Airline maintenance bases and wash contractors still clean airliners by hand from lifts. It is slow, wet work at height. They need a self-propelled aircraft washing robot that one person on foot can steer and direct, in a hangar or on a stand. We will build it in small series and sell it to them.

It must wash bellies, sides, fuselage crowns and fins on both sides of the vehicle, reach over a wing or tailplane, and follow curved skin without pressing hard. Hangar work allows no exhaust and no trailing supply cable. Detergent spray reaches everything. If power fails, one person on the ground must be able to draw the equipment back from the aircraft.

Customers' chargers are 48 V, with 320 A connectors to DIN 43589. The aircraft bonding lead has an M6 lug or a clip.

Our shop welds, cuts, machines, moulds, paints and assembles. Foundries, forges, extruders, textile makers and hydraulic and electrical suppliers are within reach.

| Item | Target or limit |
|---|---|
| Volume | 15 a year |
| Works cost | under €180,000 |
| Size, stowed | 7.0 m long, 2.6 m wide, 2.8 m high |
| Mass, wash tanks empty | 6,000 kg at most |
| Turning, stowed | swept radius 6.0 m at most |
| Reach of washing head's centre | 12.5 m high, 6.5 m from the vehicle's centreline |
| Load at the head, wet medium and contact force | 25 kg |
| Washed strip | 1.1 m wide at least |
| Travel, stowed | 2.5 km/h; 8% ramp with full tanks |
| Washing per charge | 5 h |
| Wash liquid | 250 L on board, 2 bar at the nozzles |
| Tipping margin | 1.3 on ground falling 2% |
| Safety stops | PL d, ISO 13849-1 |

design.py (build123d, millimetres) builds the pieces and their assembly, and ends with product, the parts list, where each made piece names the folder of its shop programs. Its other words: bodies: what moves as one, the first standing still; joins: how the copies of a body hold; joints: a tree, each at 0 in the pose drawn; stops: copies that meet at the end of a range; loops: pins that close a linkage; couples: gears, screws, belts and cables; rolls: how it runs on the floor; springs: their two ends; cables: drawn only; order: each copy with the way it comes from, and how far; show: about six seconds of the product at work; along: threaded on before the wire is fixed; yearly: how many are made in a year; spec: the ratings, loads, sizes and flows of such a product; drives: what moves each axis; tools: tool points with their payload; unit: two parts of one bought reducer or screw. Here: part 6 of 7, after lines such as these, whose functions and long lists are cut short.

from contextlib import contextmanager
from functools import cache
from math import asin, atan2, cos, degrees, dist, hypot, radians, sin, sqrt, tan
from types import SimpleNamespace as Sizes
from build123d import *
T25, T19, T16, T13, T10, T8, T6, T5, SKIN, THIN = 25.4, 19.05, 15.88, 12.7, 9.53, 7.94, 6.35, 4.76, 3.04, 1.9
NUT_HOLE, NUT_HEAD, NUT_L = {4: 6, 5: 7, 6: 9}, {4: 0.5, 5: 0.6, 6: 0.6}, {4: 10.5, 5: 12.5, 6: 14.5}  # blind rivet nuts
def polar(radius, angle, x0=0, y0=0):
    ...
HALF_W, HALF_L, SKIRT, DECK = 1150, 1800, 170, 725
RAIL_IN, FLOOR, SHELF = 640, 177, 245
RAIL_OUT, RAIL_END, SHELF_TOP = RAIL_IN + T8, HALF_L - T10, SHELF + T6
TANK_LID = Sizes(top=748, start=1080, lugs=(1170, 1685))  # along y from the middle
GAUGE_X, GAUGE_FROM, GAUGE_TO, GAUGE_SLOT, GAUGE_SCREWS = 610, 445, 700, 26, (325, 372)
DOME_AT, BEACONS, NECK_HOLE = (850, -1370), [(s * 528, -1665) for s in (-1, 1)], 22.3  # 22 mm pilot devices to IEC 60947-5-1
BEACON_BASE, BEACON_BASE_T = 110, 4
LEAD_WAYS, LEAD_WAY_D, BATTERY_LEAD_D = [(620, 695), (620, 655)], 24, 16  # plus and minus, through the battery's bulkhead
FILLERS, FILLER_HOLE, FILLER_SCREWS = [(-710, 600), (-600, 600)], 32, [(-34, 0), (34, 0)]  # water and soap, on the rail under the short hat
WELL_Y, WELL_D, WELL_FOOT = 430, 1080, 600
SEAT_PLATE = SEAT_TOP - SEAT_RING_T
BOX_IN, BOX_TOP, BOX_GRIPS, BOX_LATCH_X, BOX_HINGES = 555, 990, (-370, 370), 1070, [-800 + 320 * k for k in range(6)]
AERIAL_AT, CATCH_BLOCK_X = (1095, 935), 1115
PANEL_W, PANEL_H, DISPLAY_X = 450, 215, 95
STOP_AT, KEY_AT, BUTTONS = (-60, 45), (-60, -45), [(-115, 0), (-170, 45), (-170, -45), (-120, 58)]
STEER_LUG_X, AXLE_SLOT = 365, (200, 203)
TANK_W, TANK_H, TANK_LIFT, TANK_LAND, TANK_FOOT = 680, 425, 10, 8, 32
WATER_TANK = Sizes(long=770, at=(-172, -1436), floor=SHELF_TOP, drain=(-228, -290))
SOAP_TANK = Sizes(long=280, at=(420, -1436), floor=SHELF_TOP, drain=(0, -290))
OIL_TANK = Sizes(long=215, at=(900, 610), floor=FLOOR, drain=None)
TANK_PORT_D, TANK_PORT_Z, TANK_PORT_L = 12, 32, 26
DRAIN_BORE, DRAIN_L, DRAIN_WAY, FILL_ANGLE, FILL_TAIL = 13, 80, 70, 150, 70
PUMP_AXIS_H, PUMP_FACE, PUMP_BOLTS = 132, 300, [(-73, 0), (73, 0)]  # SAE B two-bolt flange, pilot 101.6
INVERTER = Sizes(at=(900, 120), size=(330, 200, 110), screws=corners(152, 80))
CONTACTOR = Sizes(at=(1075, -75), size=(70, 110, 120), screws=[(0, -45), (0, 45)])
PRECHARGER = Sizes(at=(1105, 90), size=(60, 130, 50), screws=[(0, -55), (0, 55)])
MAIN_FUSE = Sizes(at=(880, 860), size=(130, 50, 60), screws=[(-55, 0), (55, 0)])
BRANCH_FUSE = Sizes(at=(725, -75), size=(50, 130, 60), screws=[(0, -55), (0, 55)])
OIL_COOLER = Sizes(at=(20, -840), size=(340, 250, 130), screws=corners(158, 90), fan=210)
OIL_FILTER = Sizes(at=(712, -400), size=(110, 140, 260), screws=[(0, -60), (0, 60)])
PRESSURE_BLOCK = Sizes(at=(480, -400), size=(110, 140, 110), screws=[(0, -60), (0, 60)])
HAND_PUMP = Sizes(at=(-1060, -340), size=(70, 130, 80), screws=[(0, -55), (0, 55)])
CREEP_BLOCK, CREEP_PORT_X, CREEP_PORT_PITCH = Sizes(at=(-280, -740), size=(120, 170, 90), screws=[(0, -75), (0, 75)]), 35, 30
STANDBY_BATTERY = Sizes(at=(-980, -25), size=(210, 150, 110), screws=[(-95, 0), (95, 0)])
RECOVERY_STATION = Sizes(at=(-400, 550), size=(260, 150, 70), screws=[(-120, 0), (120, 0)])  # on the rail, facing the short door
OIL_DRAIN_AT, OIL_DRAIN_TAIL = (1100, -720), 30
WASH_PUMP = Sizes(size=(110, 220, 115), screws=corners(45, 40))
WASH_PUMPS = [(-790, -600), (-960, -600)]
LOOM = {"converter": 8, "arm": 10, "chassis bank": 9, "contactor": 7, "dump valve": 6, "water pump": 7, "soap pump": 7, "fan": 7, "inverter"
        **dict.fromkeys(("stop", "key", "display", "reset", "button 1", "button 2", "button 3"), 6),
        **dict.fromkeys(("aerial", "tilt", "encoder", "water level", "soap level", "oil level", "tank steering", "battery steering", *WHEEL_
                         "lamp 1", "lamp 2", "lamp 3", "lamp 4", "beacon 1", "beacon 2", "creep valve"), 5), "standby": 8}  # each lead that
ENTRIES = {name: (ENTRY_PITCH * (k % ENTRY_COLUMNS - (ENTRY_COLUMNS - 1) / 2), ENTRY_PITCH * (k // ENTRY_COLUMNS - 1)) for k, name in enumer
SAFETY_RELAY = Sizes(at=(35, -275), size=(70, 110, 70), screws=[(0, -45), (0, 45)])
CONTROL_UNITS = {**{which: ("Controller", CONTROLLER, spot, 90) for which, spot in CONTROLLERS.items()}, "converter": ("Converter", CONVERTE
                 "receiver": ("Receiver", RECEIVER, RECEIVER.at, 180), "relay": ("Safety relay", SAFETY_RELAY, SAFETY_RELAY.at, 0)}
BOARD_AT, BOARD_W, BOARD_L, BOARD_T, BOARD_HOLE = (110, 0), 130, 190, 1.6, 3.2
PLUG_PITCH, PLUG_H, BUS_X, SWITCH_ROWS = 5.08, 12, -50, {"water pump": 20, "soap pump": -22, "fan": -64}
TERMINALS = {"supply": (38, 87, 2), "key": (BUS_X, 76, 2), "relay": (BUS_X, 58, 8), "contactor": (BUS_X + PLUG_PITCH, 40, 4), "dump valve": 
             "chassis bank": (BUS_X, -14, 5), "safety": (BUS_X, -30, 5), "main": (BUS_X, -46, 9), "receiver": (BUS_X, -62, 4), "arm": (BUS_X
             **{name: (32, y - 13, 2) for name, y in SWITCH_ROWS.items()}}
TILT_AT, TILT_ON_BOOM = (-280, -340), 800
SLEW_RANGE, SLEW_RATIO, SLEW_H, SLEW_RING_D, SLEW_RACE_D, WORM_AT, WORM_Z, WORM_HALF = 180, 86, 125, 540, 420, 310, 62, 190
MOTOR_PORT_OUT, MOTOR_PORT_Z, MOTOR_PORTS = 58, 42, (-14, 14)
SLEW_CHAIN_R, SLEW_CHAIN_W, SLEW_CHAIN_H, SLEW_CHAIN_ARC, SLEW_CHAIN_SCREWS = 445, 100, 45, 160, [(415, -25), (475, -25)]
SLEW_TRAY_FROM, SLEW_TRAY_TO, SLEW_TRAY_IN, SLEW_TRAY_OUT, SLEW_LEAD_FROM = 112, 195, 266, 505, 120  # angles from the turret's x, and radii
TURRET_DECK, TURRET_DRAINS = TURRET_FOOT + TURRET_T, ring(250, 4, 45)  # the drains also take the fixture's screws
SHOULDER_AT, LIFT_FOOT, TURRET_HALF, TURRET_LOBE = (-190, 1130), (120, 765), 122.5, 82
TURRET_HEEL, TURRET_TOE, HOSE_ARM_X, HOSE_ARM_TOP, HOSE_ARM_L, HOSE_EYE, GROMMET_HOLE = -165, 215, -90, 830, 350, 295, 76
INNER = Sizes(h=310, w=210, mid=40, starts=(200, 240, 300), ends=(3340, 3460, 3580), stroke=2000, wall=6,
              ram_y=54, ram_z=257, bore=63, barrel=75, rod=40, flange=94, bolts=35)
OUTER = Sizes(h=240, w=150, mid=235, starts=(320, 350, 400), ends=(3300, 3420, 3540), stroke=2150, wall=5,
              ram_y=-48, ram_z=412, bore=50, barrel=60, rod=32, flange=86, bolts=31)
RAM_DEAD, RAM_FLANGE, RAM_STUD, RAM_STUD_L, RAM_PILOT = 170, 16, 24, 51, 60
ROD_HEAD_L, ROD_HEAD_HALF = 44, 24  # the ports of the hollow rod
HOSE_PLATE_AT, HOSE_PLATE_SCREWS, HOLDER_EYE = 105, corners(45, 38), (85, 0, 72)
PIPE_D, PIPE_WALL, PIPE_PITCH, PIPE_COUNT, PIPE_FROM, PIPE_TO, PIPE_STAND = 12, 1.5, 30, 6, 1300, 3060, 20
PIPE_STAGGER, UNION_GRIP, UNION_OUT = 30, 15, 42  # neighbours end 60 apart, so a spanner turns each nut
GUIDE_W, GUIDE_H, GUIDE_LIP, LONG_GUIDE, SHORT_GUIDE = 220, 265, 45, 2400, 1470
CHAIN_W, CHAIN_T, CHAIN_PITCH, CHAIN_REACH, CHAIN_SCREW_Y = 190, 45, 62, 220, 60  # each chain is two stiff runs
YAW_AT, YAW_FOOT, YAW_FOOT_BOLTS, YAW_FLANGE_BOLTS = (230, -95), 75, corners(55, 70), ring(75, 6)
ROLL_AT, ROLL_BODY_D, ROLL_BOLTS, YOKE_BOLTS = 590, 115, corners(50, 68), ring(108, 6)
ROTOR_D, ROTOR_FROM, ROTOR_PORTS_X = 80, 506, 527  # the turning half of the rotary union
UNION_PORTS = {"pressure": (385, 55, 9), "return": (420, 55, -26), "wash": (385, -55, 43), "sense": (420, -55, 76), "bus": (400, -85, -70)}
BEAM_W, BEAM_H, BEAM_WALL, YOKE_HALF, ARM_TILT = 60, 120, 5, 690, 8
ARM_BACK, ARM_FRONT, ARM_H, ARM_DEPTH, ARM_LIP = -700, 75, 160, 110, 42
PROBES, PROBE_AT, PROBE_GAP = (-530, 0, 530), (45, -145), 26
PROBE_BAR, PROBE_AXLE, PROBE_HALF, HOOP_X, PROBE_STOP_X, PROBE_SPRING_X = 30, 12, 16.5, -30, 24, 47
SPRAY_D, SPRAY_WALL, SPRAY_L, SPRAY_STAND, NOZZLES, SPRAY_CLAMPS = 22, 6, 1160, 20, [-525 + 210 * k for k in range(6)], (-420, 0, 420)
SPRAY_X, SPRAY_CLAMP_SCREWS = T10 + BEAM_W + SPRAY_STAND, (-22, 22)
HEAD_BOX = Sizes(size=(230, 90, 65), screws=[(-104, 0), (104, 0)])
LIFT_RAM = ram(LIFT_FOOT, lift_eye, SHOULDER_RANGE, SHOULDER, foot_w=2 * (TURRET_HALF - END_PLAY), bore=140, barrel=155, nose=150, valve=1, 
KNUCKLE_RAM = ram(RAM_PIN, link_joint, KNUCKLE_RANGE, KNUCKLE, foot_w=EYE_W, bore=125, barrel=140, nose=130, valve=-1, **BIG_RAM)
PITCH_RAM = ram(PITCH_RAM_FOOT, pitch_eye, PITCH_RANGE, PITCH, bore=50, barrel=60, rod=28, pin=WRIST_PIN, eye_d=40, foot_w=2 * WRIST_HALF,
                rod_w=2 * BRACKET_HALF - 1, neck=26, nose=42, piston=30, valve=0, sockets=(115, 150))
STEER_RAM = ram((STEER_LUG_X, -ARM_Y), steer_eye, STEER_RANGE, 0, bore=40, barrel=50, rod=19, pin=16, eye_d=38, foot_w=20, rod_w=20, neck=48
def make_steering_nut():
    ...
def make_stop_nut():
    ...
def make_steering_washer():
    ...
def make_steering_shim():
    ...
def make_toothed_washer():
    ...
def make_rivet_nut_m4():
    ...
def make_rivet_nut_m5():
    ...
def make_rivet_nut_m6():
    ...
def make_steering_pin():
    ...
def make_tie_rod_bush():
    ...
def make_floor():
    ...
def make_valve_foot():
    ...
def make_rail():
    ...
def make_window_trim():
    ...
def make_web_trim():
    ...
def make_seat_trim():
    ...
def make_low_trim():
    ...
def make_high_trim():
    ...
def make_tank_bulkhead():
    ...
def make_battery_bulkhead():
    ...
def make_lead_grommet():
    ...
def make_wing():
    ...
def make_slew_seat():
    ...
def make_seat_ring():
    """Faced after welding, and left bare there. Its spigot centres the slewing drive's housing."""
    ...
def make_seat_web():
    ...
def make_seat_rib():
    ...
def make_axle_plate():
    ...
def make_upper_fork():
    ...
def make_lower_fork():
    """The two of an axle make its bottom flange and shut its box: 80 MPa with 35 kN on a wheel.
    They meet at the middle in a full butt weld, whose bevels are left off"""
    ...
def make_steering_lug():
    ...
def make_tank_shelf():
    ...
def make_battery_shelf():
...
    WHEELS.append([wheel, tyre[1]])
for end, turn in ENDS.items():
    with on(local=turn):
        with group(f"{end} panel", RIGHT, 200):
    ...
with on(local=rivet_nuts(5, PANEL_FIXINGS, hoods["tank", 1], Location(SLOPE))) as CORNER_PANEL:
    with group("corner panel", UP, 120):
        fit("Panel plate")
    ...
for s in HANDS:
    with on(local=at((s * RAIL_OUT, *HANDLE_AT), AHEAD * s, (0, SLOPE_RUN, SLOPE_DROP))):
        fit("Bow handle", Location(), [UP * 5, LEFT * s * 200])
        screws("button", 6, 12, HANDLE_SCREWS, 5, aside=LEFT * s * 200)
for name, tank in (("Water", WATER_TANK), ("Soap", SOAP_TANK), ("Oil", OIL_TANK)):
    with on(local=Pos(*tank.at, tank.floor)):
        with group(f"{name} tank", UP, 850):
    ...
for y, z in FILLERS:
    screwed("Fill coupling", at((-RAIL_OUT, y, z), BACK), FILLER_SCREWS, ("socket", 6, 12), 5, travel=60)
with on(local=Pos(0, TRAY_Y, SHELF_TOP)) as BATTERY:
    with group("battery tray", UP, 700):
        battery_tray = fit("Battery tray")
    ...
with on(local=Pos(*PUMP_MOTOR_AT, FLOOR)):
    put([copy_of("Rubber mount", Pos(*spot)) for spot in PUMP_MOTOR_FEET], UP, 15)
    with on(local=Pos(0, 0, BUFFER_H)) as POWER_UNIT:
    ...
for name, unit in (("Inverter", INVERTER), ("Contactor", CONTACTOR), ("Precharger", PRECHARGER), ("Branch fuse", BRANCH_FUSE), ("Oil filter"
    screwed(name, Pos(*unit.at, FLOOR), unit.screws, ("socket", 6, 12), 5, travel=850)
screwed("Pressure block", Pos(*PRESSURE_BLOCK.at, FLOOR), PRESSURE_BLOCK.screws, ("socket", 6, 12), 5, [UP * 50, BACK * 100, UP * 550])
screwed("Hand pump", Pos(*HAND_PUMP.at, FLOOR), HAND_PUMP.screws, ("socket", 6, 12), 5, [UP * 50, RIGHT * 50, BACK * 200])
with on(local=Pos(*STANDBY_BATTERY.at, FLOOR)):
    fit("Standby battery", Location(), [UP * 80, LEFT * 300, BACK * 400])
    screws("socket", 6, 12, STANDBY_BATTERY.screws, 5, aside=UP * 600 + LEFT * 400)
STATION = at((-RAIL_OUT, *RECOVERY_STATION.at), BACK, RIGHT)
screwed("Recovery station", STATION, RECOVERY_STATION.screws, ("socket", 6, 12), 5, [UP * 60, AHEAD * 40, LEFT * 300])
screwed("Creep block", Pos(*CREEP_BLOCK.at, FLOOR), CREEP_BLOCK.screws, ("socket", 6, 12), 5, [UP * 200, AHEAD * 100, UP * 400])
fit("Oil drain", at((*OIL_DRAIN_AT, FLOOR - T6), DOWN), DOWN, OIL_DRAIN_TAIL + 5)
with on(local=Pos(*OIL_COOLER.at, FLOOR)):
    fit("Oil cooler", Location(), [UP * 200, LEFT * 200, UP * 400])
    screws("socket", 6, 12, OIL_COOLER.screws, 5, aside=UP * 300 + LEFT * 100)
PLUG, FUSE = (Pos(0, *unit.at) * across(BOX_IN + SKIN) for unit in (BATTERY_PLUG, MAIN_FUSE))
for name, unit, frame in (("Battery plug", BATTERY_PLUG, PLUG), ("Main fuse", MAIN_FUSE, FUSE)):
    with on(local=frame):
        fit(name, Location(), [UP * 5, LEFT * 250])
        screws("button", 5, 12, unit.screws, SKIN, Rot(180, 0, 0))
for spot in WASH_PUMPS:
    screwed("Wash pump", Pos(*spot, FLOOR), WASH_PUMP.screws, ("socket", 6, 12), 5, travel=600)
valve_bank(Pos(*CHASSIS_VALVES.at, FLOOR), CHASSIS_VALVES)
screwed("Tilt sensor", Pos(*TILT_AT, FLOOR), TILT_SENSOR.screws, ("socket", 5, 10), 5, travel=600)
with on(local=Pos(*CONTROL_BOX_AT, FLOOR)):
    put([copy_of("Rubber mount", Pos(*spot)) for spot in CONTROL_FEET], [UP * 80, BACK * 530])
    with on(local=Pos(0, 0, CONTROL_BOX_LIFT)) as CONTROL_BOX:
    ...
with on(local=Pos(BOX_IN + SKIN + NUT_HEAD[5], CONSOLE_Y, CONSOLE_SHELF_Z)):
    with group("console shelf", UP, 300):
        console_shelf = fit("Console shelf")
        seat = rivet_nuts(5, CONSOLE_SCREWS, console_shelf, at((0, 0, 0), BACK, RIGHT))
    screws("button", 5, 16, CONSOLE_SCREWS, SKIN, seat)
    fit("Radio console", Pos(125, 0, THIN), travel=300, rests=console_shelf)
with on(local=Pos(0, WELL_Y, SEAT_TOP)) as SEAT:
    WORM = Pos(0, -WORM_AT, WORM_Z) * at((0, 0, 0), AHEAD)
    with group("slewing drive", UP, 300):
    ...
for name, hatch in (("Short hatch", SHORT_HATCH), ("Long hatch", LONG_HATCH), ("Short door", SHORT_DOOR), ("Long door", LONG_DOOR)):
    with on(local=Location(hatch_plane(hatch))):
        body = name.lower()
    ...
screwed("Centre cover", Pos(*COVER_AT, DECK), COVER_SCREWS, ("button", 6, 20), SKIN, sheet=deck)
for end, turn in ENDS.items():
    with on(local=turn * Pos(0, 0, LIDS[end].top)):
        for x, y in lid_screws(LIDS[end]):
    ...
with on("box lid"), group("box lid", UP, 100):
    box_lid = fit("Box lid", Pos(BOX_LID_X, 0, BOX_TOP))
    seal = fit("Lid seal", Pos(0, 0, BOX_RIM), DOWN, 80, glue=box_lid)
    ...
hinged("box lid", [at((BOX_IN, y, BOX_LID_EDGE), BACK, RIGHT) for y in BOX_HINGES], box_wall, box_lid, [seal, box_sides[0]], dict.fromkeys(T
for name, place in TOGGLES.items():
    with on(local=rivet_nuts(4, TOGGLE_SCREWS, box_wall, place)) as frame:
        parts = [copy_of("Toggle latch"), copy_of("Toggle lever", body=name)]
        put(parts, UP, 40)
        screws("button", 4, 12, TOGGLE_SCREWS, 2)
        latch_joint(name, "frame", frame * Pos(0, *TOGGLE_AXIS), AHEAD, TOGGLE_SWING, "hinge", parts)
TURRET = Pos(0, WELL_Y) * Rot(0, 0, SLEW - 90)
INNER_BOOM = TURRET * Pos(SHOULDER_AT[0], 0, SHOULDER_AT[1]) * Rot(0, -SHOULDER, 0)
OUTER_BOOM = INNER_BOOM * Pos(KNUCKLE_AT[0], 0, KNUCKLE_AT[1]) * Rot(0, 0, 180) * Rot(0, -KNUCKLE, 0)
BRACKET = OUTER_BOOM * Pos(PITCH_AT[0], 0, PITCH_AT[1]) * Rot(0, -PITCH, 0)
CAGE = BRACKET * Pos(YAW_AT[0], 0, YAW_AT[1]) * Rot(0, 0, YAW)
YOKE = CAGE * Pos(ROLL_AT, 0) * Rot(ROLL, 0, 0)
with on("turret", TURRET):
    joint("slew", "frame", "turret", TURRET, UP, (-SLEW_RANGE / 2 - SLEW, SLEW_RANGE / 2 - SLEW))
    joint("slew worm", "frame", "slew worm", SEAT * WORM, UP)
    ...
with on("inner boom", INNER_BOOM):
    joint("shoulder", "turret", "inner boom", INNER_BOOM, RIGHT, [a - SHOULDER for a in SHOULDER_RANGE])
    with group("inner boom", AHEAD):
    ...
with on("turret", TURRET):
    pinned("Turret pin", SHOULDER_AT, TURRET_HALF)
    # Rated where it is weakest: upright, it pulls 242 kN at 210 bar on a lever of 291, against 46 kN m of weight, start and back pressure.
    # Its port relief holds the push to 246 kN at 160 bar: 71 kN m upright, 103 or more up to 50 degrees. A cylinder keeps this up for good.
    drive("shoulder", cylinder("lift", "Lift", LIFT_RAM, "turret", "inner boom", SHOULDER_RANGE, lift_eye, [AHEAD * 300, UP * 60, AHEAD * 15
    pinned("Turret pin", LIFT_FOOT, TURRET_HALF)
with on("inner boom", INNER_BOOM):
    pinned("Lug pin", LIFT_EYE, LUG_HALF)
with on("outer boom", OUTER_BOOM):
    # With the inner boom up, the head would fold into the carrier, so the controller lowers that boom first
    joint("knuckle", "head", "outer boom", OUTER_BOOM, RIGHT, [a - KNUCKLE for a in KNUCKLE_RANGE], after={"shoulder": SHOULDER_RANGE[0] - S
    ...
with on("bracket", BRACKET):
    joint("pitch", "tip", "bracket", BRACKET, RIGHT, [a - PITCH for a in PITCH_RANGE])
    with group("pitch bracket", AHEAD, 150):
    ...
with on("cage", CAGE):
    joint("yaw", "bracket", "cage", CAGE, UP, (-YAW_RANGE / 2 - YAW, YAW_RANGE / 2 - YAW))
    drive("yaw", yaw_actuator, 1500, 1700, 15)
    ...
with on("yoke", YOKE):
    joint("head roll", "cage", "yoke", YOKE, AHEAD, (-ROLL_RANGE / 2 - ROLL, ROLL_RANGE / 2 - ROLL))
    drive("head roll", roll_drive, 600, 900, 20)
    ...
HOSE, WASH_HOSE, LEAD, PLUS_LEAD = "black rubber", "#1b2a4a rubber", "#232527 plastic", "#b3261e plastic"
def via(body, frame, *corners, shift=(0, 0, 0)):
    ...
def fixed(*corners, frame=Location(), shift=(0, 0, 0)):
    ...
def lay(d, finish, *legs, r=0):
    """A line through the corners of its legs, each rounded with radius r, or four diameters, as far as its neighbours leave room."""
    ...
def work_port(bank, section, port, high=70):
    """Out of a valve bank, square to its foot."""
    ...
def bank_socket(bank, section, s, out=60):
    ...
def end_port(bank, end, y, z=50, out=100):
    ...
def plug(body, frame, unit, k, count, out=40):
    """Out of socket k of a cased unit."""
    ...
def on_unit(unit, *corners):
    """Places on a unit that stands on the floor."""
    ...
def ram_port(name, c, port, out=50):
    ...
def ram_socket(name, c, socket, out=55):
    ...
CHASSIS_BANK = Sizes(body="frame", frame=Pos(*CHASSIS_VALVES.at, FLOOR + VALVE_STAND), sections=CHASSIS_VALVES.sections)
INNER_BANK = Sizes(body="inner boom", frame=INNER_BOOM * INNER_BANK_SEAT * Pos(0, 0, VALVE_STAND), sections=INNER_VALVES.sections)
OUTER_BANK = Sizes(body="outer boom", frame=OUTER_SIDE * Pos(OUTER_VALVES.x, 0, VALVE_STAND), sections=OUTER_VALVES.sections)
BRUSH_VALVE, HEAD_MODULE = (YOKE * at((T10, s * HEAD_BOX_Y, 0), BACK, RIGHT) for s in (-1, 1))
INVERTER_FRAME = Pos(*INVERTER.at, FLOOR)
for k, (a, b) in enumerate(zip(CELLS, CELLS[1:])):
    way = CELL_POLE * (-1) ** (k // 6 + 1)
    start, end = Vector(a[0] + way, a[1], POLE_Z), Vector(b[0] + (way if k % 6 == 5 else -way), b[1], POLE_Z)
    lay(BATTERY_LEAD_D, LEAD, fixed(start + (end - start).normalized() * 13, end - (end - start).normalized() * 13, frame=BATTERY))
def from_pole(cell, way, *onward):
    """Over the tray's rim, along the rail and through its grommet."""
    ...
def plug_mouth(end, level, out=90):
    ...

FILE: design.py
lay(BATTERY_LEAD_D, PLUS_LEAD, fixed((-MAIN_FUSE.size[0] / 2, 0, 25), frame=FUSE), plug_mouth(1, 20)[:1])
lay(BATTERY_LEAD_D, LEAD, from_pole(CELLS[-1], LEAD_WAYS[1], 1480, 820), plug_mouth(1, -20)[::-1])
lay(BATTERY_LEAD_D, PLUS_LEAD, plug_mouth(-1, 20, 110), fixed((600, 260, 675), (600, -10, 670), (590, -50, 380)), on_unit(BRANCH_FUSE, (0, 25, 203), (0, 25, BRANCH_FUSE.size[2])))
lay(BATTERY_LEAD_D, LEAD, plug_mouth(-1, -20), fixed((600, 300, 645), (600, -100, 640), (590, -150, 400), (849, -150, 400), (849, -130, 232)), plug("frame", INVERTER_FRAME, INVERTER, 1, 6)[::-1])
lay(8, LEAD, plug("frame", INVERTER_FRAME, INVERTER, 1, 6)[:1], fixed((835, -75, 205)), on_unit(BRANCH_FUSE, (BRANCH_FUSE.size[0] / 2, 0, 35)))  # the converter's minus
lay(BATTERY_LEAD_D, PLUS_LEAD, on_unit(BRANCH_FUSE, (0, -25, BRANCH_FUSE.size[2]), (0, -25, 273)), on_unit(CONTACTOR, (0, -15, 273), (0, -15, CONTACTOR.size[2])))
lay(BATTERY_LEAD_D, PLUS_LEAD, on_unit(CONTACTOR, (0, 15, CONTACTOR.size[2]), (0, 15, 223)), fixed((815, -75, 380)), plug("frame", INVERTER_FRAME, INVERTER, 0, 6, 81)[::-1])
for k in (2, 3, 4):
    x = INVERTER.at[0] + (k - 2.5) * 34
    lay(14, "#d8651c plastic", plug("frame", INVERTER_FRAME, INVERTER, k, 6, 130), fixed((x, -130, 520), (x - 17, -490, 520), (x - 17, -560, 465), (x - 17, -640, 465)))

# Inside the control box
UNIT_FRAMES = {key: CONTROL_BOX * Pos(*spot, SKIN + NUT_HEAD[5]) * Rot(0, 0, turn) for key, (_, _, spot, turn) in CONTROL_UNITS.items()}


def from_board(terminal, high=75):
    x, y, poles = TERMINALS[terminal]
    return fixed(*((BOARD_AT[0] + x + (poles - 1) * PLUG_PITCH / 2, BOARD_AT[1] + y, z) for z in (SKIN + POST_L + BOARD_T + PLUG_H, high)), frame=CONTROL_BOX)


def from_unit(key, socket, rise=60):
    first, turn = plug("frame", UNIT_FRAMES[key], CONTROL_UNITS[key][1], socket, 2 if key == "converter" else 3, 32)
    return [first, turn, ("frame", turn[1] + UP * rise)]


def from_relay(x, y):
    return fixed(*((x, y, SAFETY_RELAY.size[2] + z) for z in (8, 42)), frame=UNIT_FRAMES["relay"])


lay(8, LEAD, from_unit("converter", 1), from_board("supply", 94)[::-1])
lay(7, LEAD, from_board("main", 86), from_unit("main", 0)[::-1])
lay(7, LEAD, from_board("safety", 100), from_unit("safety", 2, 74)[::-1])
lay(6, LEAD, from_board("receiver", 91), from_unit("receiver", 1)[::-1])
lay(8, LEAD, from_board("relay", 116), from_relay(0, 20)[::-1])
lay(5, LEAD, from_unit("receiver", 2, 84), from_relay(20, 20)[::-1])
lay(5, LEAD, from_unit("safety", 0, 89), from_relay(-20, 20)[::-1])


def loom(name):
    """Through its own membrane in the entry plate, the rail's window and the seat's web."""
    u, v = ENTRIES[name]
    return [*fixed((u, v, -32), (u, v, 60), frame=ENTRY), *fixed((-530, 460, 275), (-440, 340, 285), (-440, 50, 285), shift=(u / 2, u, v))]


def wire(name, source, *legs):
    lay(LOOM[name], LEAD, source, loom(name), *legs)


wire("converter", from_unit("converter", 0), fixed((-400, -60, 330), (560, -140, 330), (712, -140, 330)), on_unit(BRANCH_FUSE, (-13, -25, 113), (-13, -25, BRANCH_FUSE.size[2])))
wire("aerial", from_unit("receiver", 0), fixed((-400, -40, 380), (700, -60, 400), (700, 20, 700), (720, 780, 800), (660, 935, 860)),
     via("box lid", Location(), (640, 935, 965), (1000, 935, 965), (1050, 935, 925), (*AERIAL_AT, 925), (*AERIAL_AT, BOX_TOP - 15)))
TO_PANEL = [(-380, -200, 400), (560, -620, 400), (700, -660, 400), (760, -900, 650), (760, -1100, 650), (780, -1480, 600)]
PANEL_LEADS = {"stop": (from_relay(20, -20), STOP_AT, 41), "key": (from_board("key"), KEY_AT, 42), "display": (from_unit("main", 1), (DISPLAY_X, 0), 52),
               "reset": (from_relay(-20, -20), BUTTONS[0], 42), **{f"button {k}": (from_unit("main", 1), BUTTONS[k], 42) for k in (1, 2, 3)}}
for k, (name, (source, spot, depth)) in enumerate(PANEL_LEADS.items()):
    wire(name, source, fixed(*TO_PANEL, shift=(7 * (k % 3) - 7, 0, 7 * (k // 3) - 7)), fixed((*spot, -depth - 45), (*spot, -depth), frame=CORNER_PANEL))
for k, (end, s) in enumerate((e, s) for e in (-1, 1) for s in (-1, 1)):
    lamp = (s * DOME_AT[0], -end * DOME_AT[1])
    way = [(s * 300, -200, 420), (s * 590, -620, 400), (s * 700, -640, 410)] if end < 0 else [(-400, -80, 420), (s * 590, -120, 410), (s * 700, -110, 410), (s * 690, 60, 690), (s * 690, 860, 690)]
    wire(f"lamp {k + 1}", from_unit("main", 2), fixed(*way, (s * 752, end * 930, 660), (s * 752, end * 1100, 660), (*lamp, 650), (*lamp, DECK - 15)))
for k, ((x, y), lane) in enumerate(zip(BEACONS, (-215, 380))):
    wire(f"beacon {k + 1}", from_unit("main", 2), fixed((-300, -300, 440), (lane, -880, 660), (lane, -1030, 660), (lane, -1080, 700), (lane, -1130, 732), (lane, -1350, 732),
                                                      (x * 0.8, -1500, 705), (x, y + 40, 705), (x, y, 705), (x, y, TANK_LID.top + BEACON_BASE_T - 15)))
wire("contactor", from_board("contactor"), fixed((-380, -100, 300), (560, -190, 285), (740, -180, 285), (1010, -165, 270), (1020, -20, 330)), on_unit(PRECHARGER, (-15, 0, 153), (-15, 0, PRECHARGER.size[2])))
lay(7, LEAD, on_unit(PRECHARGER, (-15, -28, PRECHARGER.size[2]), (-15, -28, 90)), on_unit(CONTACTOR, (15, 33, 90)))  # coil and mirror contact
lay(5, PLUS_LEAD, on_unit(BRANCH_FUSE, (14, 0, BRANCH_FUSE.size[2]), (14, 0, 130)), fixed((760, 118, 350)), on_unit(PRECHARGER, (-15, 28, 173), (-15, 28, PRECHARGER.size[2])))
lay(5, PLUS_LEAD, on_unit(PRECHARGER, (10, -28, PRECHARGER.size[2]), (10, -28, 165)), on_unit(CONTACTOR, (12, 15, 165), (12, 15, CONTACTOR.size[2])))  # to the inverter's side
wire("dump valve", from_board("dump valve"), fixed((-380, -110, 320), (380, -330, 400)), on_unit(PRESSURE_BLOCK, *((25, -22, PRESSURE_BLOCK.size[2] + z) for z in (115, 65))))
for name, (x, y) in zip(("water pump", "soap pump"), WASH_PUMPS):
    wire(name, from_board(name, 50), fixed((-480, -100, 300), (-720, -140, 300), (x, y + 220, FLOOR + 68), (x, y + WASH_PUMP.size[1] / 2, FLOOR + 68)))
wire("fan", from_board("fan", 50), fixed((-330, -200, 300), (-300, -700, 340)), on_unit(OIL_COOLER, (0, 0, 190), (0, 0, OIL_COOLER.size[2])))
wire("inverter", from_unit("main", 1), fixed((-380, -80, 260), (560, -170, 262), (700, -170, 262), (985, -150, 240)), plug("frame", INVERTER_FRAME, INVERTER, 5, 6)[::-1])
wire("chassis bank", from_board("chassis bank"), fixed((-300, -200, 300)), bank_socket(CHASSIS_BANK, 0, 1, 75)[::-1])
wire("tilt", from_unit("safety", 1), fixed((-380, -450, 220), (TILT_AT[0], -450, FLOOR + 16), (TILT_AT[0], TILT_AT[1] - 38, FLOOR + 16)))
wire("encoder", from_unit("safety", 1), fixed((-400, -60, 300), (-330, -10, 420), (-330, -10, 580)), fixed(*((-WORM_HALF - out, -WORM_AT, WORM_Z) for out in (140, 68)), frame=SEAT))


def tank_head(tank, *corners):
    return fixed(*corners, frame=Pos(tank.at[0], tank.at[1] + 220, tank.floor + TANK_LIFT + TANK_H + THIN))


def tank_cock(tank, s):
    return tank.at[0] + s * (tank.long / 2 + THIN + TANK_PORT_L), tank.at[1], tank.floor + TANK_PORT_Z


# Wash fluid: each tank is filled from its coupling; each pump draws from one tank, and both feed the line up the arm
for k, (name, tank, (x, y), filler) in enumerate(zip(("water", "soap"), (WATER_TANK, SOAP_TANK), WASH_PUMPS, FILLERS)):
    head, port_y, s = tank.at[0], y - 85, 2 * k - 1
    lay(26, WASH_HOSE, tank_head(tank, *((*polar(FILL_TAIL + out, FILL_ANGLE), 16) for out in (0, 56)), (-96, 140, 16)),
        fixed((head - 78, -1010, 680), (head - 70, -900, 668), (head - 70, *filler), (45 - RAIL_OUT, *filler)))
    lay(17, WASH_HOSE, tank_head(tank, (0, -70, 16), (0, -125, 16), (104, -125, 16), (104, 128, 16)), fixed((head + 98, -1025, 672), (head + 98, -900, 665), (-520, -720 - 30 * k, 340)),
        fixed((-655, -755, 320), (-1110, -810, 300), (-1110, port_y, FLOOR + 68)) if k else fixed((-560, port_y, 265)), fixed((x - s * 68, port_y, FLOOR + 68)))
    wire(f"{name} level", from_unit("main", 2), fixed((-320, -320, 440), (head, -880, 680), (head, -1040, 685), (head, -1090, 703)), tank_head(tank, (0, 90, 15), (0, 42, 15)))
    cock = tank_cock(tank, s)
    lay(10, WASH_HOSE, fixed(cock, (s * 622, *cock[1:]), (s * 615, -1650, GAUGE_FROM - 12), (s * GAUGE_X, -1720, GAUGE_FROM - 12), (s * GAUGE_X, SKIN + 40 - HALF_L, GAUGE_FROM - 12)))
lay(17, WASH_HOSE, fixed((WASH_PUMPS[0][0] - 68, WASH_PUMPS[0][1] - 85, FLOOR + 68), (WASH_PUMPS[1][0] + 68, WASH_PUMPS[1][1] - 85, FLOOR + 68)))

# Oil in the carrier
PUMP = POWER_UNIT * at((0, PUMP_FACE, PUMP_AXIS_H), LEFT, BACK)
lay(48, HOSE, tank_head(OIL_TANK, (0, -70, 26), (0, -180, 34)), fixed((1000, 150, 650)), fixed((-110, 310, 160), (-110, 70, 160), frame=PUMP))  # suction
lay(24, HOSE, fixed((95, 0, 160), (280, 0, 160), frame=PUMP), on_unit(PRESSURE_BLOCK, (0, 170, 70), (0, 48, 63)))
lay(24, HOSE, on_unit(PRESSURE_BLOCK, (-55, -20, 63), (-115, -20, 63)), end_port(CHASSIS_BANK, 1, 25, out=60)[::-1])
lay(16, HOSE, on_unit(PRESSURE_BLOCK, (20, -48, 85), (20, -150, 90)), on_unit(OIL_FILTER, (-22, -150, 90), (-22, -45, 45)))  # relief and dump
lay(10, HOSE, fixed((50, 90, 145), (150, 90, 145), frame=PUMP), fixed((700, -205, 392), (560, -205, 392), (370, -500, 330)), end_port(CHASSIS_BANK, 1, 0, 75, 70)[::-1])  # load sense
lay(16, HOSE, fixed((0, 75, 55), (0, 135, 55), frame=PUMP), fixed((1075, -345, 490), (1080, -200, 640)), tank_head(OIL_TANK, (180, 0, 20), (42, 0, 15)))  # case drain
lay(12, HOSE, fixed(tank_cock(OIL_TANK, -1), (700, 610, 215), (690, 480, 265), (540, 440, 265), (510, 320, 245), (510, 20, 245), (-520, -190, 250), (-760, -190, 260)),
    on_unit(HAND_PUMP, (0, 150, 45), (0, 43, 45)))
lay(12, HOSE, on_unit(HAND_PUMP, (35, 0, 45), (160, 0, 45)), fixed((-720, -225, 275), (-560, -225, 275), (-300, -290, 205), (260, -340, 205)), on_unit(PRESSURE_BLOCK, (-130, 25, 28), (-55, 25, 28)))
COOLER_PORTS = [on_unit(OIL_COOLER, *((OIL_COOLER.size[0] / 2 + x, y, 40) for x in (5, 115))) for y in (45, -45)]
lay(26, HOSE, end_port(CHASSIS_BANK, 1, -25, out=94), COOLER_PORTS[0][::-1])
lay(26, HOSE, COOLER_PORTS[1], fixed((520, -660, 290)), on_unit(OIL_FILTER, (30, -240, 100), (30, -130, 45), (30, -45, 45)))
lay(26, HOSE, on_unit(OIL_FILTER, (-25, 45, 45), (-25, 123, 45)), fixed((675, -285, 560), (690, 560, 660), (720, 830, 660)), tank_head(OIL_TANK, (-90, 0, 24), (-42, 0, 15)))
wire("oil level", from_unit("main", 2), fixed((-380, -60, 400), (700, -40, 410), (720, 60, 660), (760, 930, 670)), tank_head(OIL_TANK, (0, 90, 15), (0, 42, 15)))
lay(12, HOSE, fixed(tank_cock(OIL_TANK, 1), (1130, 610, 209), (1135, 300, 275), (1135, -250, 275), (*OIL_DRAIN_AT, 275), (*OIL_DRAIN_AT, FLOOR - T6 + OIL_DRAIN_TAIL)))
wire("creep valve", from_unit("safety", 1), fixed((-470, -120, 330), (-480, -480, 225)), on_unit(CREEP_BLOCK, (-200, 30, 45), (-100, 30, 45)))


def creep_port(axle, port, s, high):
    """s is 1 from the bank, and -1 to the wheels."""
    return on_unit(CREEP_BLOCK, *((s * CREEP_PORT_X, (2 * axle + port - 1.5) * CREEP_PORT_PITCH, CREEP_BLOCK.size[2] + z) for z in (15, high)))

for e, (end, turn) in enumerate(ENDS.items()):
    def to_axle(s, k):
        """From the chassis bank out through the bulkhead; k picks the lane."""
        x, out = s * (380 + 20 * k) * (1 - 2 * e), fixed((s * (380 + 20 * k), -930, 212), (s * (380 + 20 * k), -1040, 215), frame=turn)
        return [*fixed(*(((x, -150, 240), (x, 120, 235), (x, 760, 235)) if e else ((x, -780, 300),))), *out]

    def from_chassis(section, k, sensor, z):
        """Two work lines, and third the lead of a sensor."""
        if k == 2:
            return [*from_unit("safety", 1), *loom(sensor), *fixed((-300, -120, z))]
        return creep_port(section, k, -1, 215) if section < 2 else work_port(CHASSIS_BANK, section, k, 110)
    for k in (0, 1):
        lay(16, HOSE, work_port(CHASSIS_BANK, e, k, 70 + 20 * e), creep_port(e, k, 1, 118 + 20 * e)[::-1])
    for s, hand in HANDS.items():
        knuckle = f"{end} {'steer' if s > 0 else 'follower'}"
        for k in (0, 1, 2):
            y, d = (22 * (1 - 2 * k), 16) if k < 2 else (0, 5)
            lay(d, HOSE if k < 2 else LEAD, from_chassis(e, k, f"{end} wheel {1 if s > 0 else 2}", 360), to_axle(s, k + 1),
                fixed((s * 520, -1100 + 18 * k, 228), (s * (700 + 10 * k), -1120 + 18 * k, 228), (s * (690 + 18 * k), -1180, 350), frame=turn),
                via(knuckle, FRAMES[knuckle], *(((-85 - 35 * k, s * 140, 108), (-85, s * y, 109), (-85, s * y, 60)) if k < 2 else ((-110, s * 130, 50), (-85, s * 100, 0), (-85, s * 60, 0)))))
    for k in (0, 1, 2):
        lane = 185 + 15 * k
        ending = ram_port(f"{end} steering", STEER_RAM, k)[::-1] if k < 2 else ram_socket(f"{end} steering", STEER_RAM, 0)[::-1]
        lay(12 if k < 2 else 5, HOSE if k < 2 else LEAD, from_chassis(2 + e, k, f"{end} steering", 380), to_axle(1, -k)[:-1],
            fixed((300 - 20 * k, -1050, 215), (lane, -1250, AXLE_SLOT[1]), (lane, -1480, AXLE_SLOT[1]), (260 + 40 * k, -1680, 215), frame=turn), ending)
for k, level in enumerate(MOTOR_PORTS):
    x, y, z = WORM_HALF + MOTOR_PORT_Z, -WORM_AT - MOTOR_PORT_OUT, WORM_Z + level
    lay(14, HOSE, work_port(CHASSIS_BANK, 4, k, 115 + level), fixed((x, y - 75 - level, level - 100), (x, y - 75 - level, z), (x, y, z), frame=SEAT))

# Six lines climb the arm, and five go on to the head. shift: a line's place in the open bundle; track: in the slew chain; lane: in the booms' chains; beside: along the outer boom
PRESSURE = Sizes(name="pressure", d=20, finish=HOSE, shift=(-15, -6, 11), track=(-8, 0), lane=(-72, 0), beside=(88, 1))
RETURN = Sizes(name="return", d=24, finish=HOSE, shift=(8, -17, -12), track=(-30, 0), lane=(52, 0), beside=(88, -22))
WASH = Sizes(name="wash", d=17, finish=WASH_HOSE, shift=(16, 7, -8), track=(11, 0), lane=(-50, 0), beside=(88, 20))
BUS = Sizes(name="bus", d=LOOM["arm"], finish=LEAD, shift=(-13, 15, 12), track=(26, -6), lane=(74, 0), beside=(108, 18))
SENSE = Sizes(name="sense", d=10, finish=HOSE, shift=(2, 20, 0), track=(37, 0), lane=(75, 11.5), beside=(108, 6))
RECOVERY = Sizes(name="recovery", d=10, finish=LEAD, shift=(0, 4, 24), track=(26, 5), lane=(75, -11.5))
WRIST_LINES = [Sizes(d=12, finish=HOSE, shift=(6 * k - 15, 13 * (k % 3 - 1), 13 * (k // 3) - 6), lane=(14 * (k % 3 - 1), 14 * (k // 3) - 7)) for k in range(PIPE_COUNT)]
STAGE_LINES = [Sizes(d=d, finish=finish, shift=(12 * k - 12, 13 * k - 8, -30), lane=(14 * k - 14, 0)) for k, (d, finish) in enumerate(((12, HOSE), (12, HOSE), (5, LEAD)))]
TIP_LINES = [Sizes(d=10, finish=HOSE, shift=(28, 26, 12 * s), lane=(-41, 11 * s), beside=(108, 6 * s - 12)) for s in (-1, 1)]
LOOP_R = 250


def in_chain(line, guide, length, base, lead):
    y, low, high = line.lane[0], THIN + CHAIN_T / 2 + line.lane[1], CHAIN_TOP - CHAIN_T / 2 - line.lane[1]
    tail = CHAIN_R + 25 - length - (high - low) / 2
    return [*via(base, FRAMES[guide], (30, y, low), (-50, y, low), (tail, y, low), (tail, y, high)), *via(lead, FRAMES[guide], (CHAIN_REACH - 60, y, high), (CHAIN_REACH + 30, y, high))]


def round_turret(line):
    """Up through the seat, along the chain's lower run, round its bow, back along the upper run, and up through the hose arm."""
    out, up = line.track
    radius, low, high = SLEW_CHAIN_R + out, SEAT_PLATE + SLEW_CHAIN_H / 2 + 2 + up, TURRET_DECK + T6 + SLEW_CHAIN_H / 2 + 2 - up
    corner, well = radius / cos(radians(5)), Pos(0, WELL_Y)
    bow = polar((high - low) / 2, SLEW_CHAIN_ARC + 90, *polar(radius, SLEW_CHAIN_ARC))
    return [*fixed((radius, -490, 300), (radius, -170, 300), (radius, -170, low), (radius, -65, low), *((*polar(corner, a), low) for a in range(5, SLEW_CHAIN_ARC, 10)), (*bow, low), (*bow, high), frame=well),
            *via("turret", TURRET, *((*polar(corner, a), high) for a in range(SLEW_CHAIN_ARC + 85, SLEW_LEAD_FROM, -10)), (*polar(radius, SLEW_LEAD_FROM), high)),
            *via("turret", TURRET, *((HOSE_ARM_X, TURRET_HALF + T16 + HOSE_EYE, z) for z in (high, HOSE_ARM_TOP, HOSE_ARM_TOP + 80)), shift=(*line.shift[:2], 0))]


def to_first_chain(line):
    return [*via("inner boom", INNER_BOOM, (900, 160, -110), (1130, 135, -162), (3130, 135, -162), (3290, 120, -185), (3450, 40, -195), (3550, -130, -185), (3500, -255, -115), shift=line.shift),
            *in_chain(line, "first", SHORT_GUIDE, "inner boom", "inner middle")]


def up_inner_boom(line):
    return [*to_first_chain(line), *via("inner middle", INNER_BOOM, (3650, -270, 105), (3640, -190, -130), (3680, -20, -190), (3690, 90, -170), shift=line.shift),
            *via("inner middle", FRAMES["second"], (180, line.lane[0], THIN + CHAIN_T / 2 + line.lane[1])), *in_chain(line, "second", LONG_GUIDE, "inner middle", "head")]


def over_knuckle(line):
    if line in (PRESSURE, RETURN):
        return [*via("head", INNER_BOOM, (3880, 200, 115), (4080, 195, 130), shift=line.shift), *via("outer boom", OUTER_BOOM, (-110, -350, 330), (110, -270, 240), (300, -210, 110), (520, -200, 60), shift=line.shift)]
    return [*via("head", INNER_BOOM, (3810, 190, 20), (3860, 100, -90), shift=line.shift), *via("head", INNER_BOOM * HOSE_PLATE, Vector(HOLDER_EYE) + BACK * 45, Vector(HOLDER_EYE) + AHEAD * 45, shift=line.shift),
            *via("head", INNER_BOOM, (4130, 0, 60), (4230, 40, 140), shift=line.shift),
            *via("outer boom", OUTER_BOOM, (-300, -200, 10), (-130, -290, 270), (110, -240, 330), (400, -170, 330), shift=line.shift)]


def along_outer_boom(line):
    """Under the boom to its far side, along it between the guide's feet, and under the guide into the chain."""
    return [*via("outer boom", OUTER_BOOM, (1300, -145, 60), (1310, line.beside[0] + 12, 60), shift=(3 * line.shift[0] + 2 * line.shift[2], 0, 0)),
            *via("outer boom", OUTER_BOOM, (1400, 0, 120), (1540, 0, 232), (1700, 0, 232), (3060, 0, 232), (3180, 0, 50), shift=(0, *line.beside)),
            *via("outer boom", OUTER_BOOM, (3300, 130, 10), (3540, 200, -40), (3560, 230, 117), shift=line.shift), *in_chain(line, "outer", LONG_GUIDE, "outer boom", "tip")]


def under_wrist(line):
    """Two hanging loops, with slack for pitch and yaw."""
    if line in (PRESSURE, RETURN):
        return [*via("tip", OUTER_BOOM, (3740, 220, 290), (3940, 200, 50), (4200, 150, -130), shift=line.shift), *via("cage", CAGE, (50, 60, -440), (280, 20, -350), shift=line.shift)]
    return [*via("tip", OUTER_BOOM, (3740, 170, 290), (3900, 70, 110), (4090, 10, -90), shift=line.shift), *via("cage", CAGE, (100, -20, -390), (280, -20, -270), shift=line.shift)]


def into_union(line):
    x, angle, _ = UNION_PORTS[line.name]
    return [*under_wrist(line), *via("cage", CAGE, *([(x, 170, -190)] if line is BUS else []), off_roll(x, 190 if line is BUS else 280, angle), off_roll(x, ROLL_BODY_D / 2 - 8, angle))]


def from_rotor(line, out, *onward):
    return via("yoke", YOKE, *(off_roll(ROTOR_PORTS_X - ROLL_AT, radius, UNION_PORTS[line.name][2]) for radius in (ROTOR_D / 2 - 8, out)), *onward)


def to_inner_bank(line):
    return via("inner boom", INNER_BOOM, *(((-150, 300, 520), (100, 280, 330)) if line is RETURN else ((-30, 290, -20), (200, 240, 90))), shift=line.shift)


for k, (line, y, z) in enumerate(((PRESSURE, 25, 50), (RETURN, -25, 50), (SENSE, 0, 75))):
    lay(line.d, HOSE, end_port(CHASSIS_BANK, -1, y, z, 110 + 50 * k), fixed((-200 - 50 * k, -250, 250), (200, -150 - 30 * k, 290)), round_turret(line), to_inner_bank(line),
        end_port(INNER_BANK, -1, y, z)[::-1], r=LOOP_R)
    lay(line.d, HOSE, end_port(INNER_BANK, 1, y, z), up_inner_boom(line), over_knuckle(line), end_port(OUTER_BANK, -1, -y, z, 110)[::-1], r=LOOP_R)
    lay(line.d, HOSE, end_port(OUTER_BANK, 1, -y, z), along_outer_boom(line), into_union(line), r=LOOP_R)
PAST_BANKS = (via("inner boom", INNER_BOOM, (330, 200, -140), (700, 190, -130)), via("outer boom", OUTER_BOOM, (700, -150, 400), (1100, -160, 390), (1230, -190, 280)))
lay(WASH.d, WASH_HOSE, fixed((-875, -685, FLOOR + 77), (-875, -685, 390), (-560, -560, 380), (-200, -200, 330), (200, -120, 320)), round_turret(WASH), to_inner_bank(WASH)[:1], PAST_BANKS[0], up_inner_boom(WASH),
    over_knuckle(WASH), PAST_BANKS[1], along_outer_boom(WASH), into_union(WASH), r=LOOP_R)
lay(BUS.d, LEAD, from_board("arm"), loom("arm"), fixed((-380, -90, 310), (300, -100, 300)), round_turret(BUS), to_inner_bank(BUS), bank_socket(INNER_BANK, 0, -1, 105)[::-1], r=LOOP_R)
lay(BUS.d, LEAD, bank_socket(INNER_BANK, 4, 1), up_inner_boom(BUS), over_knuckle(BUS), bank_socket(OUTER_BANK, 0, 1, 85)[::-1], r=LOOP_R)
lay(BUS.d, LEAD, bank_socket(OUTER_BANK, 5, -1), along_outer_boom(BUS), into_union(BUS), r=LOOP_R)
STANDBY = Pos(*STANDBY_BATTERY.at, FLOOR)
wire("standby", from_unit("converter", 1), fixed((-480, -90, 335), (-720, -130, 335), (-880, -154, 300)), plug("frame", STANDBY, STANDBY_BATTERY, 1, 2)[::-1])
lay(7, LEAD, plug("frame", STANDBY, STANDBY_BATTERY, 0, 2), fixed((-960, -200, 400)), plug("frame", STATION, RECOVERY_STATION, 1, 3, 50)[::-1])
lay(6, LEAD, plug("frame", STATION, RECOVERY_STATION, 0, 3, 55), fixed((-695, -262, 392), (-560, -222, 380), (130, -300, 375)), bank_socket(CHASSIS_BANK, 4, 1, 75)[::-1])  # slew
lay(RECOVERY.d, LEAD, plug("frame", STATION, RECOVERY_STATION, 2, 3, 90), fixed((-700, -230, 370), (-560, -190, 370), (300, -110, 345)), round_turret(RECOVERY), to_inner_bank(RECOVERY),
    bank_socket(INNER_BANK, 1, -1, 120)[::-1], r=LOOP_R)
lay(RECOVERY.d, LEAD, bank_socket(INNER_BANK, 2, 1, 75), up_inner_boom(RECOVERY), over_knuckle(RECOVERY), bank_socket(OUTER_BANK, 1, 1, 100)[::-1], r=LOOP_R)

# Work lines and sensor leads of the booms. The inner boom's second stage is fed through the first chain, the outer boom's through its chain and the hollow rod.
for k in (0, 1, 2):
    d, finish, shift = (18, HOSE, (0, 0, 44 * k - 22)) if k < 2 else (5, LEAD, (0, 15, 0))
    lay(d, finish, work_port(INNER_BANK, 0, k) if k < 2 else bank_socket(INNER_BANK, 0, 1), via("inner boom", INNER_BOOM, (250, 290, 80), (10, 250, -60), shift=(0, 0, 50 * (1 - k)) if k < 2 else (100, -60, -150)),
        via("lift barrel", FRAMES["lift barrel"], (230, 230, 0), (230, LIFT_RAM.barrel / 2 + 45, 0), shift=(0, 0, shift[2])), r=LOOP_R)
    lay(d, finish, work_port(OUTER_BANK, 0, k) if k < 2 else bank_socket(OUTER_BANK, 3, -1), via("outer boom", OUTER_BOOM, (1000, -290, 110), (1250, -270, 20), shift=shift),
        via("knuckle barrel", FRAMES["knuckle barrel"], (230, -200, 0), (230, -KNUCKLE_RAM.barrel / 2 - 45, 0), shift=(0, 0, shift[2])), r=LOOP_R)
for boom, name, bank, s in ((INNER, "inner", INNER_BANK, 1), (OUTER, "outer", OUTER_BANK, -1)):
    tail, top = -boom.stroke - RAM_DEAD, boom.barrel / 2 + 34
    for k in (0, 1, 2):
        lay(12 if k < 2 else 5, HOSE if k < 2 else LEAD, work_port(bank, 1, k, 110) if k < 2 else bank_socket(bank, 3, -s, 75),
            via(bank.body, FRAMES[f"{name} stage 1"], (tail - 260, s * 130, -110 if boom is INNER else 20), (tail - 110, s * 70, top + 40), (tail + 25, 0, top + 60), (tail + 25, 0, top), shift=(13 * k - 13, 0, 0)), r=LOOP_R)
for k, line in enumerate(STAGE_LINES):
    y, z = -INNER.ram_y - 22, INNER.ram_z + INNER.barrel / 2 + 30
    lay(line.d, line.finish, work_port(INNER_BANK, 2, k, 90) if k < 2 else bank_socket(INNER_BANK, 3, 1), via("inner boom", INNER_BOOM, (760, 280, -110), shift=line.shift) if k < 2 else [], to_first_chain(line),
        via("inner middle", INNER_BOOM, (3630, -260, 115), (3630, -240, z), (3331, -200, z), (3331, y, z), shift=(20 * k - 20, 0, 0)), r=LOOP_R)
ROD_HEAD = FRAMES["outer stage 2"] * Pos(OUTER.ends[2] - OUTER.ends[1] - ROD_HEAD_L / 2, 0)
for k, line in enumerate(TIP_LINES):
    lay(line.d, HOSE, work_port(OUTER_BANK, 5, k, 60), along_outer_boom(line), via("tip", ROD_HEAD, (190, 141, -77), (190, 130, 70), (0, 120, 15), (0, ROD_HEAD_HALF, 0), shift=(0, 0, 22 * k - 11)), r=LOOP_R)
lay(5, LEAD, bank_socket(INNER_BANK, 4, -1, 75), via("inner boom", INNER_BOOM, (700, 0, 250), (760, -160, 220), (TILT_ON_BOOM, -165, 40), (TILT_ON_BOOM, -121, 50), (TILT_ON_BOOM, -121, INNER.mid + 52)))
lay(5, LEAD, bank_socket(OUTER_BANK, 2, 1, 75), via("outer boom", OUTER_BOOM, (860, 0, 420), (TILT_ON_BOOM, 91, 410), (TILT_ON_BOOM, 91, OUTER.mid + 108)))

# The wrist's six lines: valve bank, steel pipes, chain, actuators
for k, (line, shift, level) in enumerate(zip(WRIST_LINES, PIPE_SHIFTS, PIPE_LEVELS)):
    port, start, end = k % 2, PIPE_FROM + shift - UNION_OUT, PIPE_TO + shift + UNION_OUT
    lay(line.d, HOSE, work_port(OUTER_BANK, 2 + k // 2, port, 130 - 25 * (k // 2)), via("outer boom", OUTER_SIDE, (1110, 1.3 * level, 190), (start - 90, level, PIPE_STAND), (start, level, PIPE_STAND)), r=LOOP_R)
    ending = ([*under_wrist(line)[:2], *ram_port("pitch", PITCH_RAM, port, 75)[::-1]] if k < 2 else
              [*under_wrist(line)[:3], *via("bracket", BRACKET, (110, -130, -170), (170, -115, -50), (299, -85, -45), (299, -32, -45), shift=(0, 0, 24 * port))] if k < 4 else
              [*under_wrist(line)[:4], *via("cage", CAGE, (160, -170, -160), (145, -120, 0), (145, -31, 0), shift=(0, 0, 16 * port - 8))])
    lay(line.d, HOSE, via("outer boom", OUTER_SIDE, (end, level, PIPE_STAND), (PIPE_TO + 130, level, PIPE_STAND)),
        via("outer boom", OUTER_BOOM, (3280, -150, 220), (3370, -160, 90), (3490, -50, -5), (3560, 130, 30), (3510, 230, 115), shift=line.shift), in_chain(line, "outer", LONG_GUIDE, "outer boom", "tip"), ending, r=LOOP_R)

# The wrist's sensors hang on the fixed side of the slip ring: roll drive, yaw actuator, pitch cylinder, the last telescope stage
# Both sockets of the pitch cylinder face down, out of the open underside of the tip's fork
lay(16, LEAD, via("cage", CAGE, (400, -57, 0), (400, -120, 20), (260, -110, 160), (100, 0, 290)),
    via("bracket", BRACKET, (130, -60, 110), (190, -115, -20), (YAW_AT[0] - 20, -115, -85), (YAW_AT[0] - 10, -59, -95)), r=LOOP_R)
lay(5, LEAD, via("bracket", BRACKET, (YAW_AT[0], 60, -95), (YAW_AT[0] - 10, 110, -100), (60, 100, -260)), via("pitch barrel", FRAMES["pitch barrel"], (190, 80, -125)), ram_socket("pitch", PITCH_RAM, 1, 80)[::-1], r=LOOP_R)
lay(5, LEAD, ram_socket("pitch", PITCH_RAM, 0, 80), via("pitch barrel", FRAMES["pitch barrel"], (115, -120, -122)),
    via("tip", ROD_HEAD, (150, -130, 20), (80, -40, 95), (0, 0, 85), (0, 0, ROD_HEAD_HALF)), r=LOOP_R)

# The head: all five lines start again on the union's rotor, which turns with it
for k, (line, out, onward, drop) in enumerate(((SENSE, 100, [(-50, -115, -150)], 95), (WASH, 150, [(-55, -125, -215)], 160), (PRESSURE, 260, [], 200), (RETURN, 230, [(-60, 20, -320)], 250))):
    lay(line.d, line.finish, from_rotor(line, out, *onward), plug("yoke", BRUSH_VALVE, HEAD_BOX, k, 5, drop)[::-1], r=LOOP_R)
lay(BUS.d, LEAD, from_rotor(BUS, 110, (-50, 120, -150)), plug("yoke", HEAD_MODULE, HEAD_BOX, 4, 5, 95)[::-1], r=LOOP_R)
for k, y in enumerate(MOTOR_PORTS):
    z = YOKE_HALF + SKIN + MOTOR_PORT_Z
    lay(16, HOSE, via("yoke", BRUSH_VALVE, (HEAD_BOX.size[0] / 2 - 22, y, 40), (HEAD_BOX.size[0] / 2 + 60, y, 40)), via("yoke", BRUSH, (-800, y, YOKE_HALF - 90), (-800, y, z), (-MOTOR_PORT_OUT, y, z)))
lay(WASH.d, WASH_HOSE, plug("yoke", BRUSH_VALVE, HEAD_BOX, 4, 5, 70), via("yoke", YOKE, (-20, -640, -130), (SPRAY_X, -668, -110), (SPRAY_X, -668, 0), (SPRAY_X, -SPRAY_L / 2 - 36, 0)))
lay(5, LEAD, via("yoke", HEAD_MODULE, (0, 45, 30), (0, 90, 30)), via("yoke", BRUSH_VALVE, (0, 90, 30), (0, 45, 30)))
for k, y in enumerate(PROBES):
    lay(5, LEAD, plug("yoke", HEAD_MODULE, HEAD_BOX, 3 - k, 5, 30 + 8 * k), via("yoke", YOKE, *((x, y + PROBE_HALF + SKIN + 13, PROBE_AT[1]) for x in (-25, PROBE_AT[0] - 30))))
for s in HANDS:
    lay(5, LEAD, via("yoke", HEAD_MODULE, (-s * 30, 45, 45), (-s * 30, 100, 45)), via("yoke", YOKE * ARM_FRAME, (ARM_BACK - 45, s * (YOKE_HALF + ARM_DEPTH - 30), 110), (ARM_BACK - 40, s * (YOKE_HALF + ARM_DEPTH + 13), 110),
                                                                                  (ARM_BACK, s * (YOKE_HALF + ARM_DEPTH + 13), 110)))


def placed(name, piece):
    return [place * piece for place in PLACES[name]]


if __name__ == "__main__":
    assembly = Compound(children=[
        *placed("Floor", make_floor()),  # Floor
        *placed("Valve foot", make_valve_foot()),  # Valve foot
        *placed("Rail", make_rail()),  # Rail
        *placed("Seat web", make_seat_web()),  # Seat web
        *placed("Seat rib", make_seat_rib()),  # Seat rib
        *placed("Slew seat", make_slew_seat()),  # Slew seat
        *placed("Seat ring", make_seat_ring()),  # Seat ring
        *placed("Slew stop", make_slew_stop()),  # Slew stop
        *placed("Tank bulkhead", make_tank_bulkhead()),  # Tank bulkhead
        *placed("Axle plate", make_axle_plate()),  # Axle plate
        *placed("Upper fork", make_upper_fork()),  # Upper fork
        *placed("Lower fork", make_lower_fork()),  # Lower fork
        *placed("Steering lug", make_steering_lug()),  # Steering lug
        *placed("Sill", make_sill()),  # Sill
        *placed("Tow eye", make_tow_eye()),  # Tow eye
        *placed("Tank shelf", make_tank_shelf()),  # Tank shelf
        *placed("Wing", make_wing()),  # Wing
        *placed("Lid lug", make_lid_lug()),  # Lid lug
        *placed("Battery bulkhead", make_battery_bulkhead()),  # Battery bulkhead
        *placed("Battery shelf", make_battery_shelf()),  # Battery shelf
        *placed("Deck", make_deck()),  # Deck
        *placed("Well ring", make_well_ring()),  # Well ring
        *placed("Box wall", make_box_wall()),  # Box wall
        *placed("Side cleat", make_side_cleat()),  # Side cleat
        *placed("Box side", make_box_side()),  # Box side
        *placed("Seam strip", make_seam_strip()),  # Seam strip
        *placed("Panel hood", make_panel_hood()),  # Panel hood
        *placed("Wheel arch", make_wheel_arch()),  # Wheel arch
        *placed("Arch lip", make_arch_lip()),  # Arch lip
        *placed("Left hood", make_left_hood()),  # Left hood
        *placed("Right hood", make_right_hood()),  # Right hood
        *placed("Stop nut", make_stop_nut()),  # Stop nut
        *placed("Toothed washer", make_toothed_washer()),  # Toothed washer
        *placed("Seat trim", make_seat_trim()),  # Seat trim
        *placed("Web trim", make_web_trim()),  # Web trim
        *placed("Window trim", make_window_trim()),  # Window trim
        *placed("Low trim", make_low_trim()),  # Low trim
        *placed("High trim", make_high_trim()),  # High trim
        *placed("Grommet", make_grommet()),  # Grommet
        *placed("Lead grommet", make_lead_grommet()),  # Lead grommet
        *placed("Red dome", make_red_dome()),  # Red dome
        *placed("Neck nut", make_neck_nut()),  # Neck nut
        *placed("Knuckle web", make_knuckle_web()),  # Knuckle web
        *placed("Knuckle cap", make_knuckle_cap()),  # Knuckle cap
        *placed("Knuckle arm", make_knuckle_arm()),  # Knuckle arm
        *placed("Jaw post", make_jaw_post()),  # Jaw post
        *placed("Knuckle jaw", make_knuckle_jaw()),  # Knuckle jaw
        *placed("Kingpin bush", make_kingpin_bush()),  # Kingpin bush
        *placed("Wheel motor", make_wheel_motor()),  # Wheel motor
        *placed("Wheel hub", make_wheel_hub()),  # Wheel hub
        *placed("Thrust washer", make_thrust_washer()),  # Thrust washer

        *placed("Kingpin", make_kingpin()),  # Kingpin
        *placed("Grease nipple", make_grease_nipple()),  # Grease nipple
        *placed("Rim", make_rim()),  # Rim
        *placed("Tyre", make_tyre()),  # Tyre
        *placed("Tie rod", make_tie_rod()),  # Tie rod
        *placed("Tie rod bush", make_tie_rod_bush()),  # Tie rod bush
        *placed("Steering barrel", make_steering_barrel()),  # Steering barrel
        *placed("Steering rod", make_steering_rod()),  # Steering rod
        *placed("Steering shim", make_steering_shim()),  # Steering shim
        *placed("Steering pin", make_steering_pin()),  # Steering pin
        *placed("Steering washer", make_steering_washer()),  # Steering washer
        *placed("Steering nut", make_steering_nut()),  # Steering nut
        *placed("Clear dome", make_clear_dome()),  # Clear dome
        *placed("Tank panel", make_tank_panel()),  # Tank panel
        *placed("Level gauge", make_level_gauge()),  # Level gauge
        *placed("Rivet nut M6", make_rivet_nut_m6()),  # Rivet nut M6
        *placed("Access plate", make_access_plate()),  # Access plate
        *placed("Battery panel", make_battery_panel()),  # Battery panel
        *placed("Pocket grip", make_pocket_grip()),  # Pocket grip
        *placed("Rivet nut M5", make_rivet_nut_m5()),  # Rivet nut M5
        *placed("Panel plate", make_panel_plate()),  # Panel plate
        *placed("Display", make_display()),  # Display
        *placed("Stop legend", make_stop_legend()),  # Stop legend
        *placed("Stop button", make_stop_button()),  # Stop button
        *placed("Key switch", make_key_switch()),  # Key switch
        *placed("Push button", make_push_button()),  # Push button
        *placed("Bow handle", make_bow_handle()),  # Bow handle
        *placed("Water tank shell", make_water_tank_shell()),  # Water tank shell
        *placed("Blind tank end", make_blind_tank_end()),  # Blind tank end
        *placed("Tank end", make_tank_end()),  # Tank end
        *placed("Tank cock", make_tank_cock()),  # Tank cock
        *placed("Drain cock", make_drain_cock()),  # Drain cock
        *placed("Water tank top", make_water_tank_top()),  # Water tank top
        *placed("Rivet nut M4", make_rivet_nut_m4()),  # Rivet nut M4
        *placed("Tank head", make_tank_head()),  # Tank head
        *placed("Soap tank shell", make_soap_tank_shell()),  # Soap tank shell
        *placed("Soap tank top", make_soap_tank_top()),  # Soap tank top
        *placed("Oil tank shell", make_oil_tank_shell()),  # Oil tank shell
        *placed("Oil tank top", make_oil_tank_top()),  # Oil tank top
        *placed("Oil tank head", make_oil_tank_head()),  # Oil tank head
        *placed("Fill coupling", make_fill_coupling()),  # Fill coupling
        *placed("Battery tray", make_battery_tray()),  # Battery tray
        *placed("Tray end", make_tray_end()),  # Tray end
        *placed("Cell", make_cell()),  # Cell
        *placed("Rubber mount", make_rubber_mount()),  # Rubber mount
        *placed("Pump motor", make_pump_motor()),  # Pump motor
        *placed("Oil pump", make_oil_pump()),  # Oil pump
        *placed("Inverter", make_inverter()),  # Inverter
        *placed("Contactor", make_contactor()),  # Contactor
        *placed("Precharger", make_precharger()),  # Precharger
        *placed("Branch fuse", make_branch_fuse()),  # Branch fuse
        *placed("Oil filter", make_oil_filter()),  # Oil filter
        *placed("Pressure block", make_pressure_block()),  # Pressure block
        *placed("Hand pump", make_hand_pump()),  # Hand pump
        *placed("Standby battery", make_standby_battery()),  # Standby battery
        *placed("Recovery station", make_recovery_station()),  # Recovery station
        *placed("Creep block", make_creep_block()),  # Creep block
        *placed("Oil drain", make_oil_drain()),  # Oil drain
        *placed("Oil cooler", make_oil_cooler()),  # Oil cooler
        *placed("Battery plug", make_battery_plug()),  # Battery plug
        *placed("Main fuse", make_main_fuse()),  # Main fuse
        *placed("Wash pump", make_wash_pump()),  # Wash pump
        *placed("Valve bank", make_valve_bank()),  # Valve bank
        *placed("Tilt sensor", make_tilt_sensor()),  # Tilt sensor
        *placed("Control box", make_control_box()),  # Control box
        *placed("Control end", make_control_end()),  # Control end
        *placed("Entry plate", make_entry_plate()),  # Entry plate
        *placed("Controller", make_controller()),  # Controller
        *placed("Converter", make_converter()),  # Converter
        *placed("Receiver", make_receiver()),  # Receiver
        *placed("Safety relay", make_safety_relay()),  # Safety relay
        *placed("Standoff", make_standoff()),  # Standoff
        *placed("Relay board", make_relay_board()),  # Relay board
        *placed("Control lid", make_control_lid()),  # Control lid
        *placed("Control seal", make_control_seal()),  # Control seal
        *placed("Console shelf", make_console_shelf()),  # Console shelf
        *placed("Radio console", make_radio_console()),  # Radio console
        *placed("Slew housing", make_slew_housing()),  # Slew housing
        *placed("Slew ring", make_slew_ring()),  # Slew ring
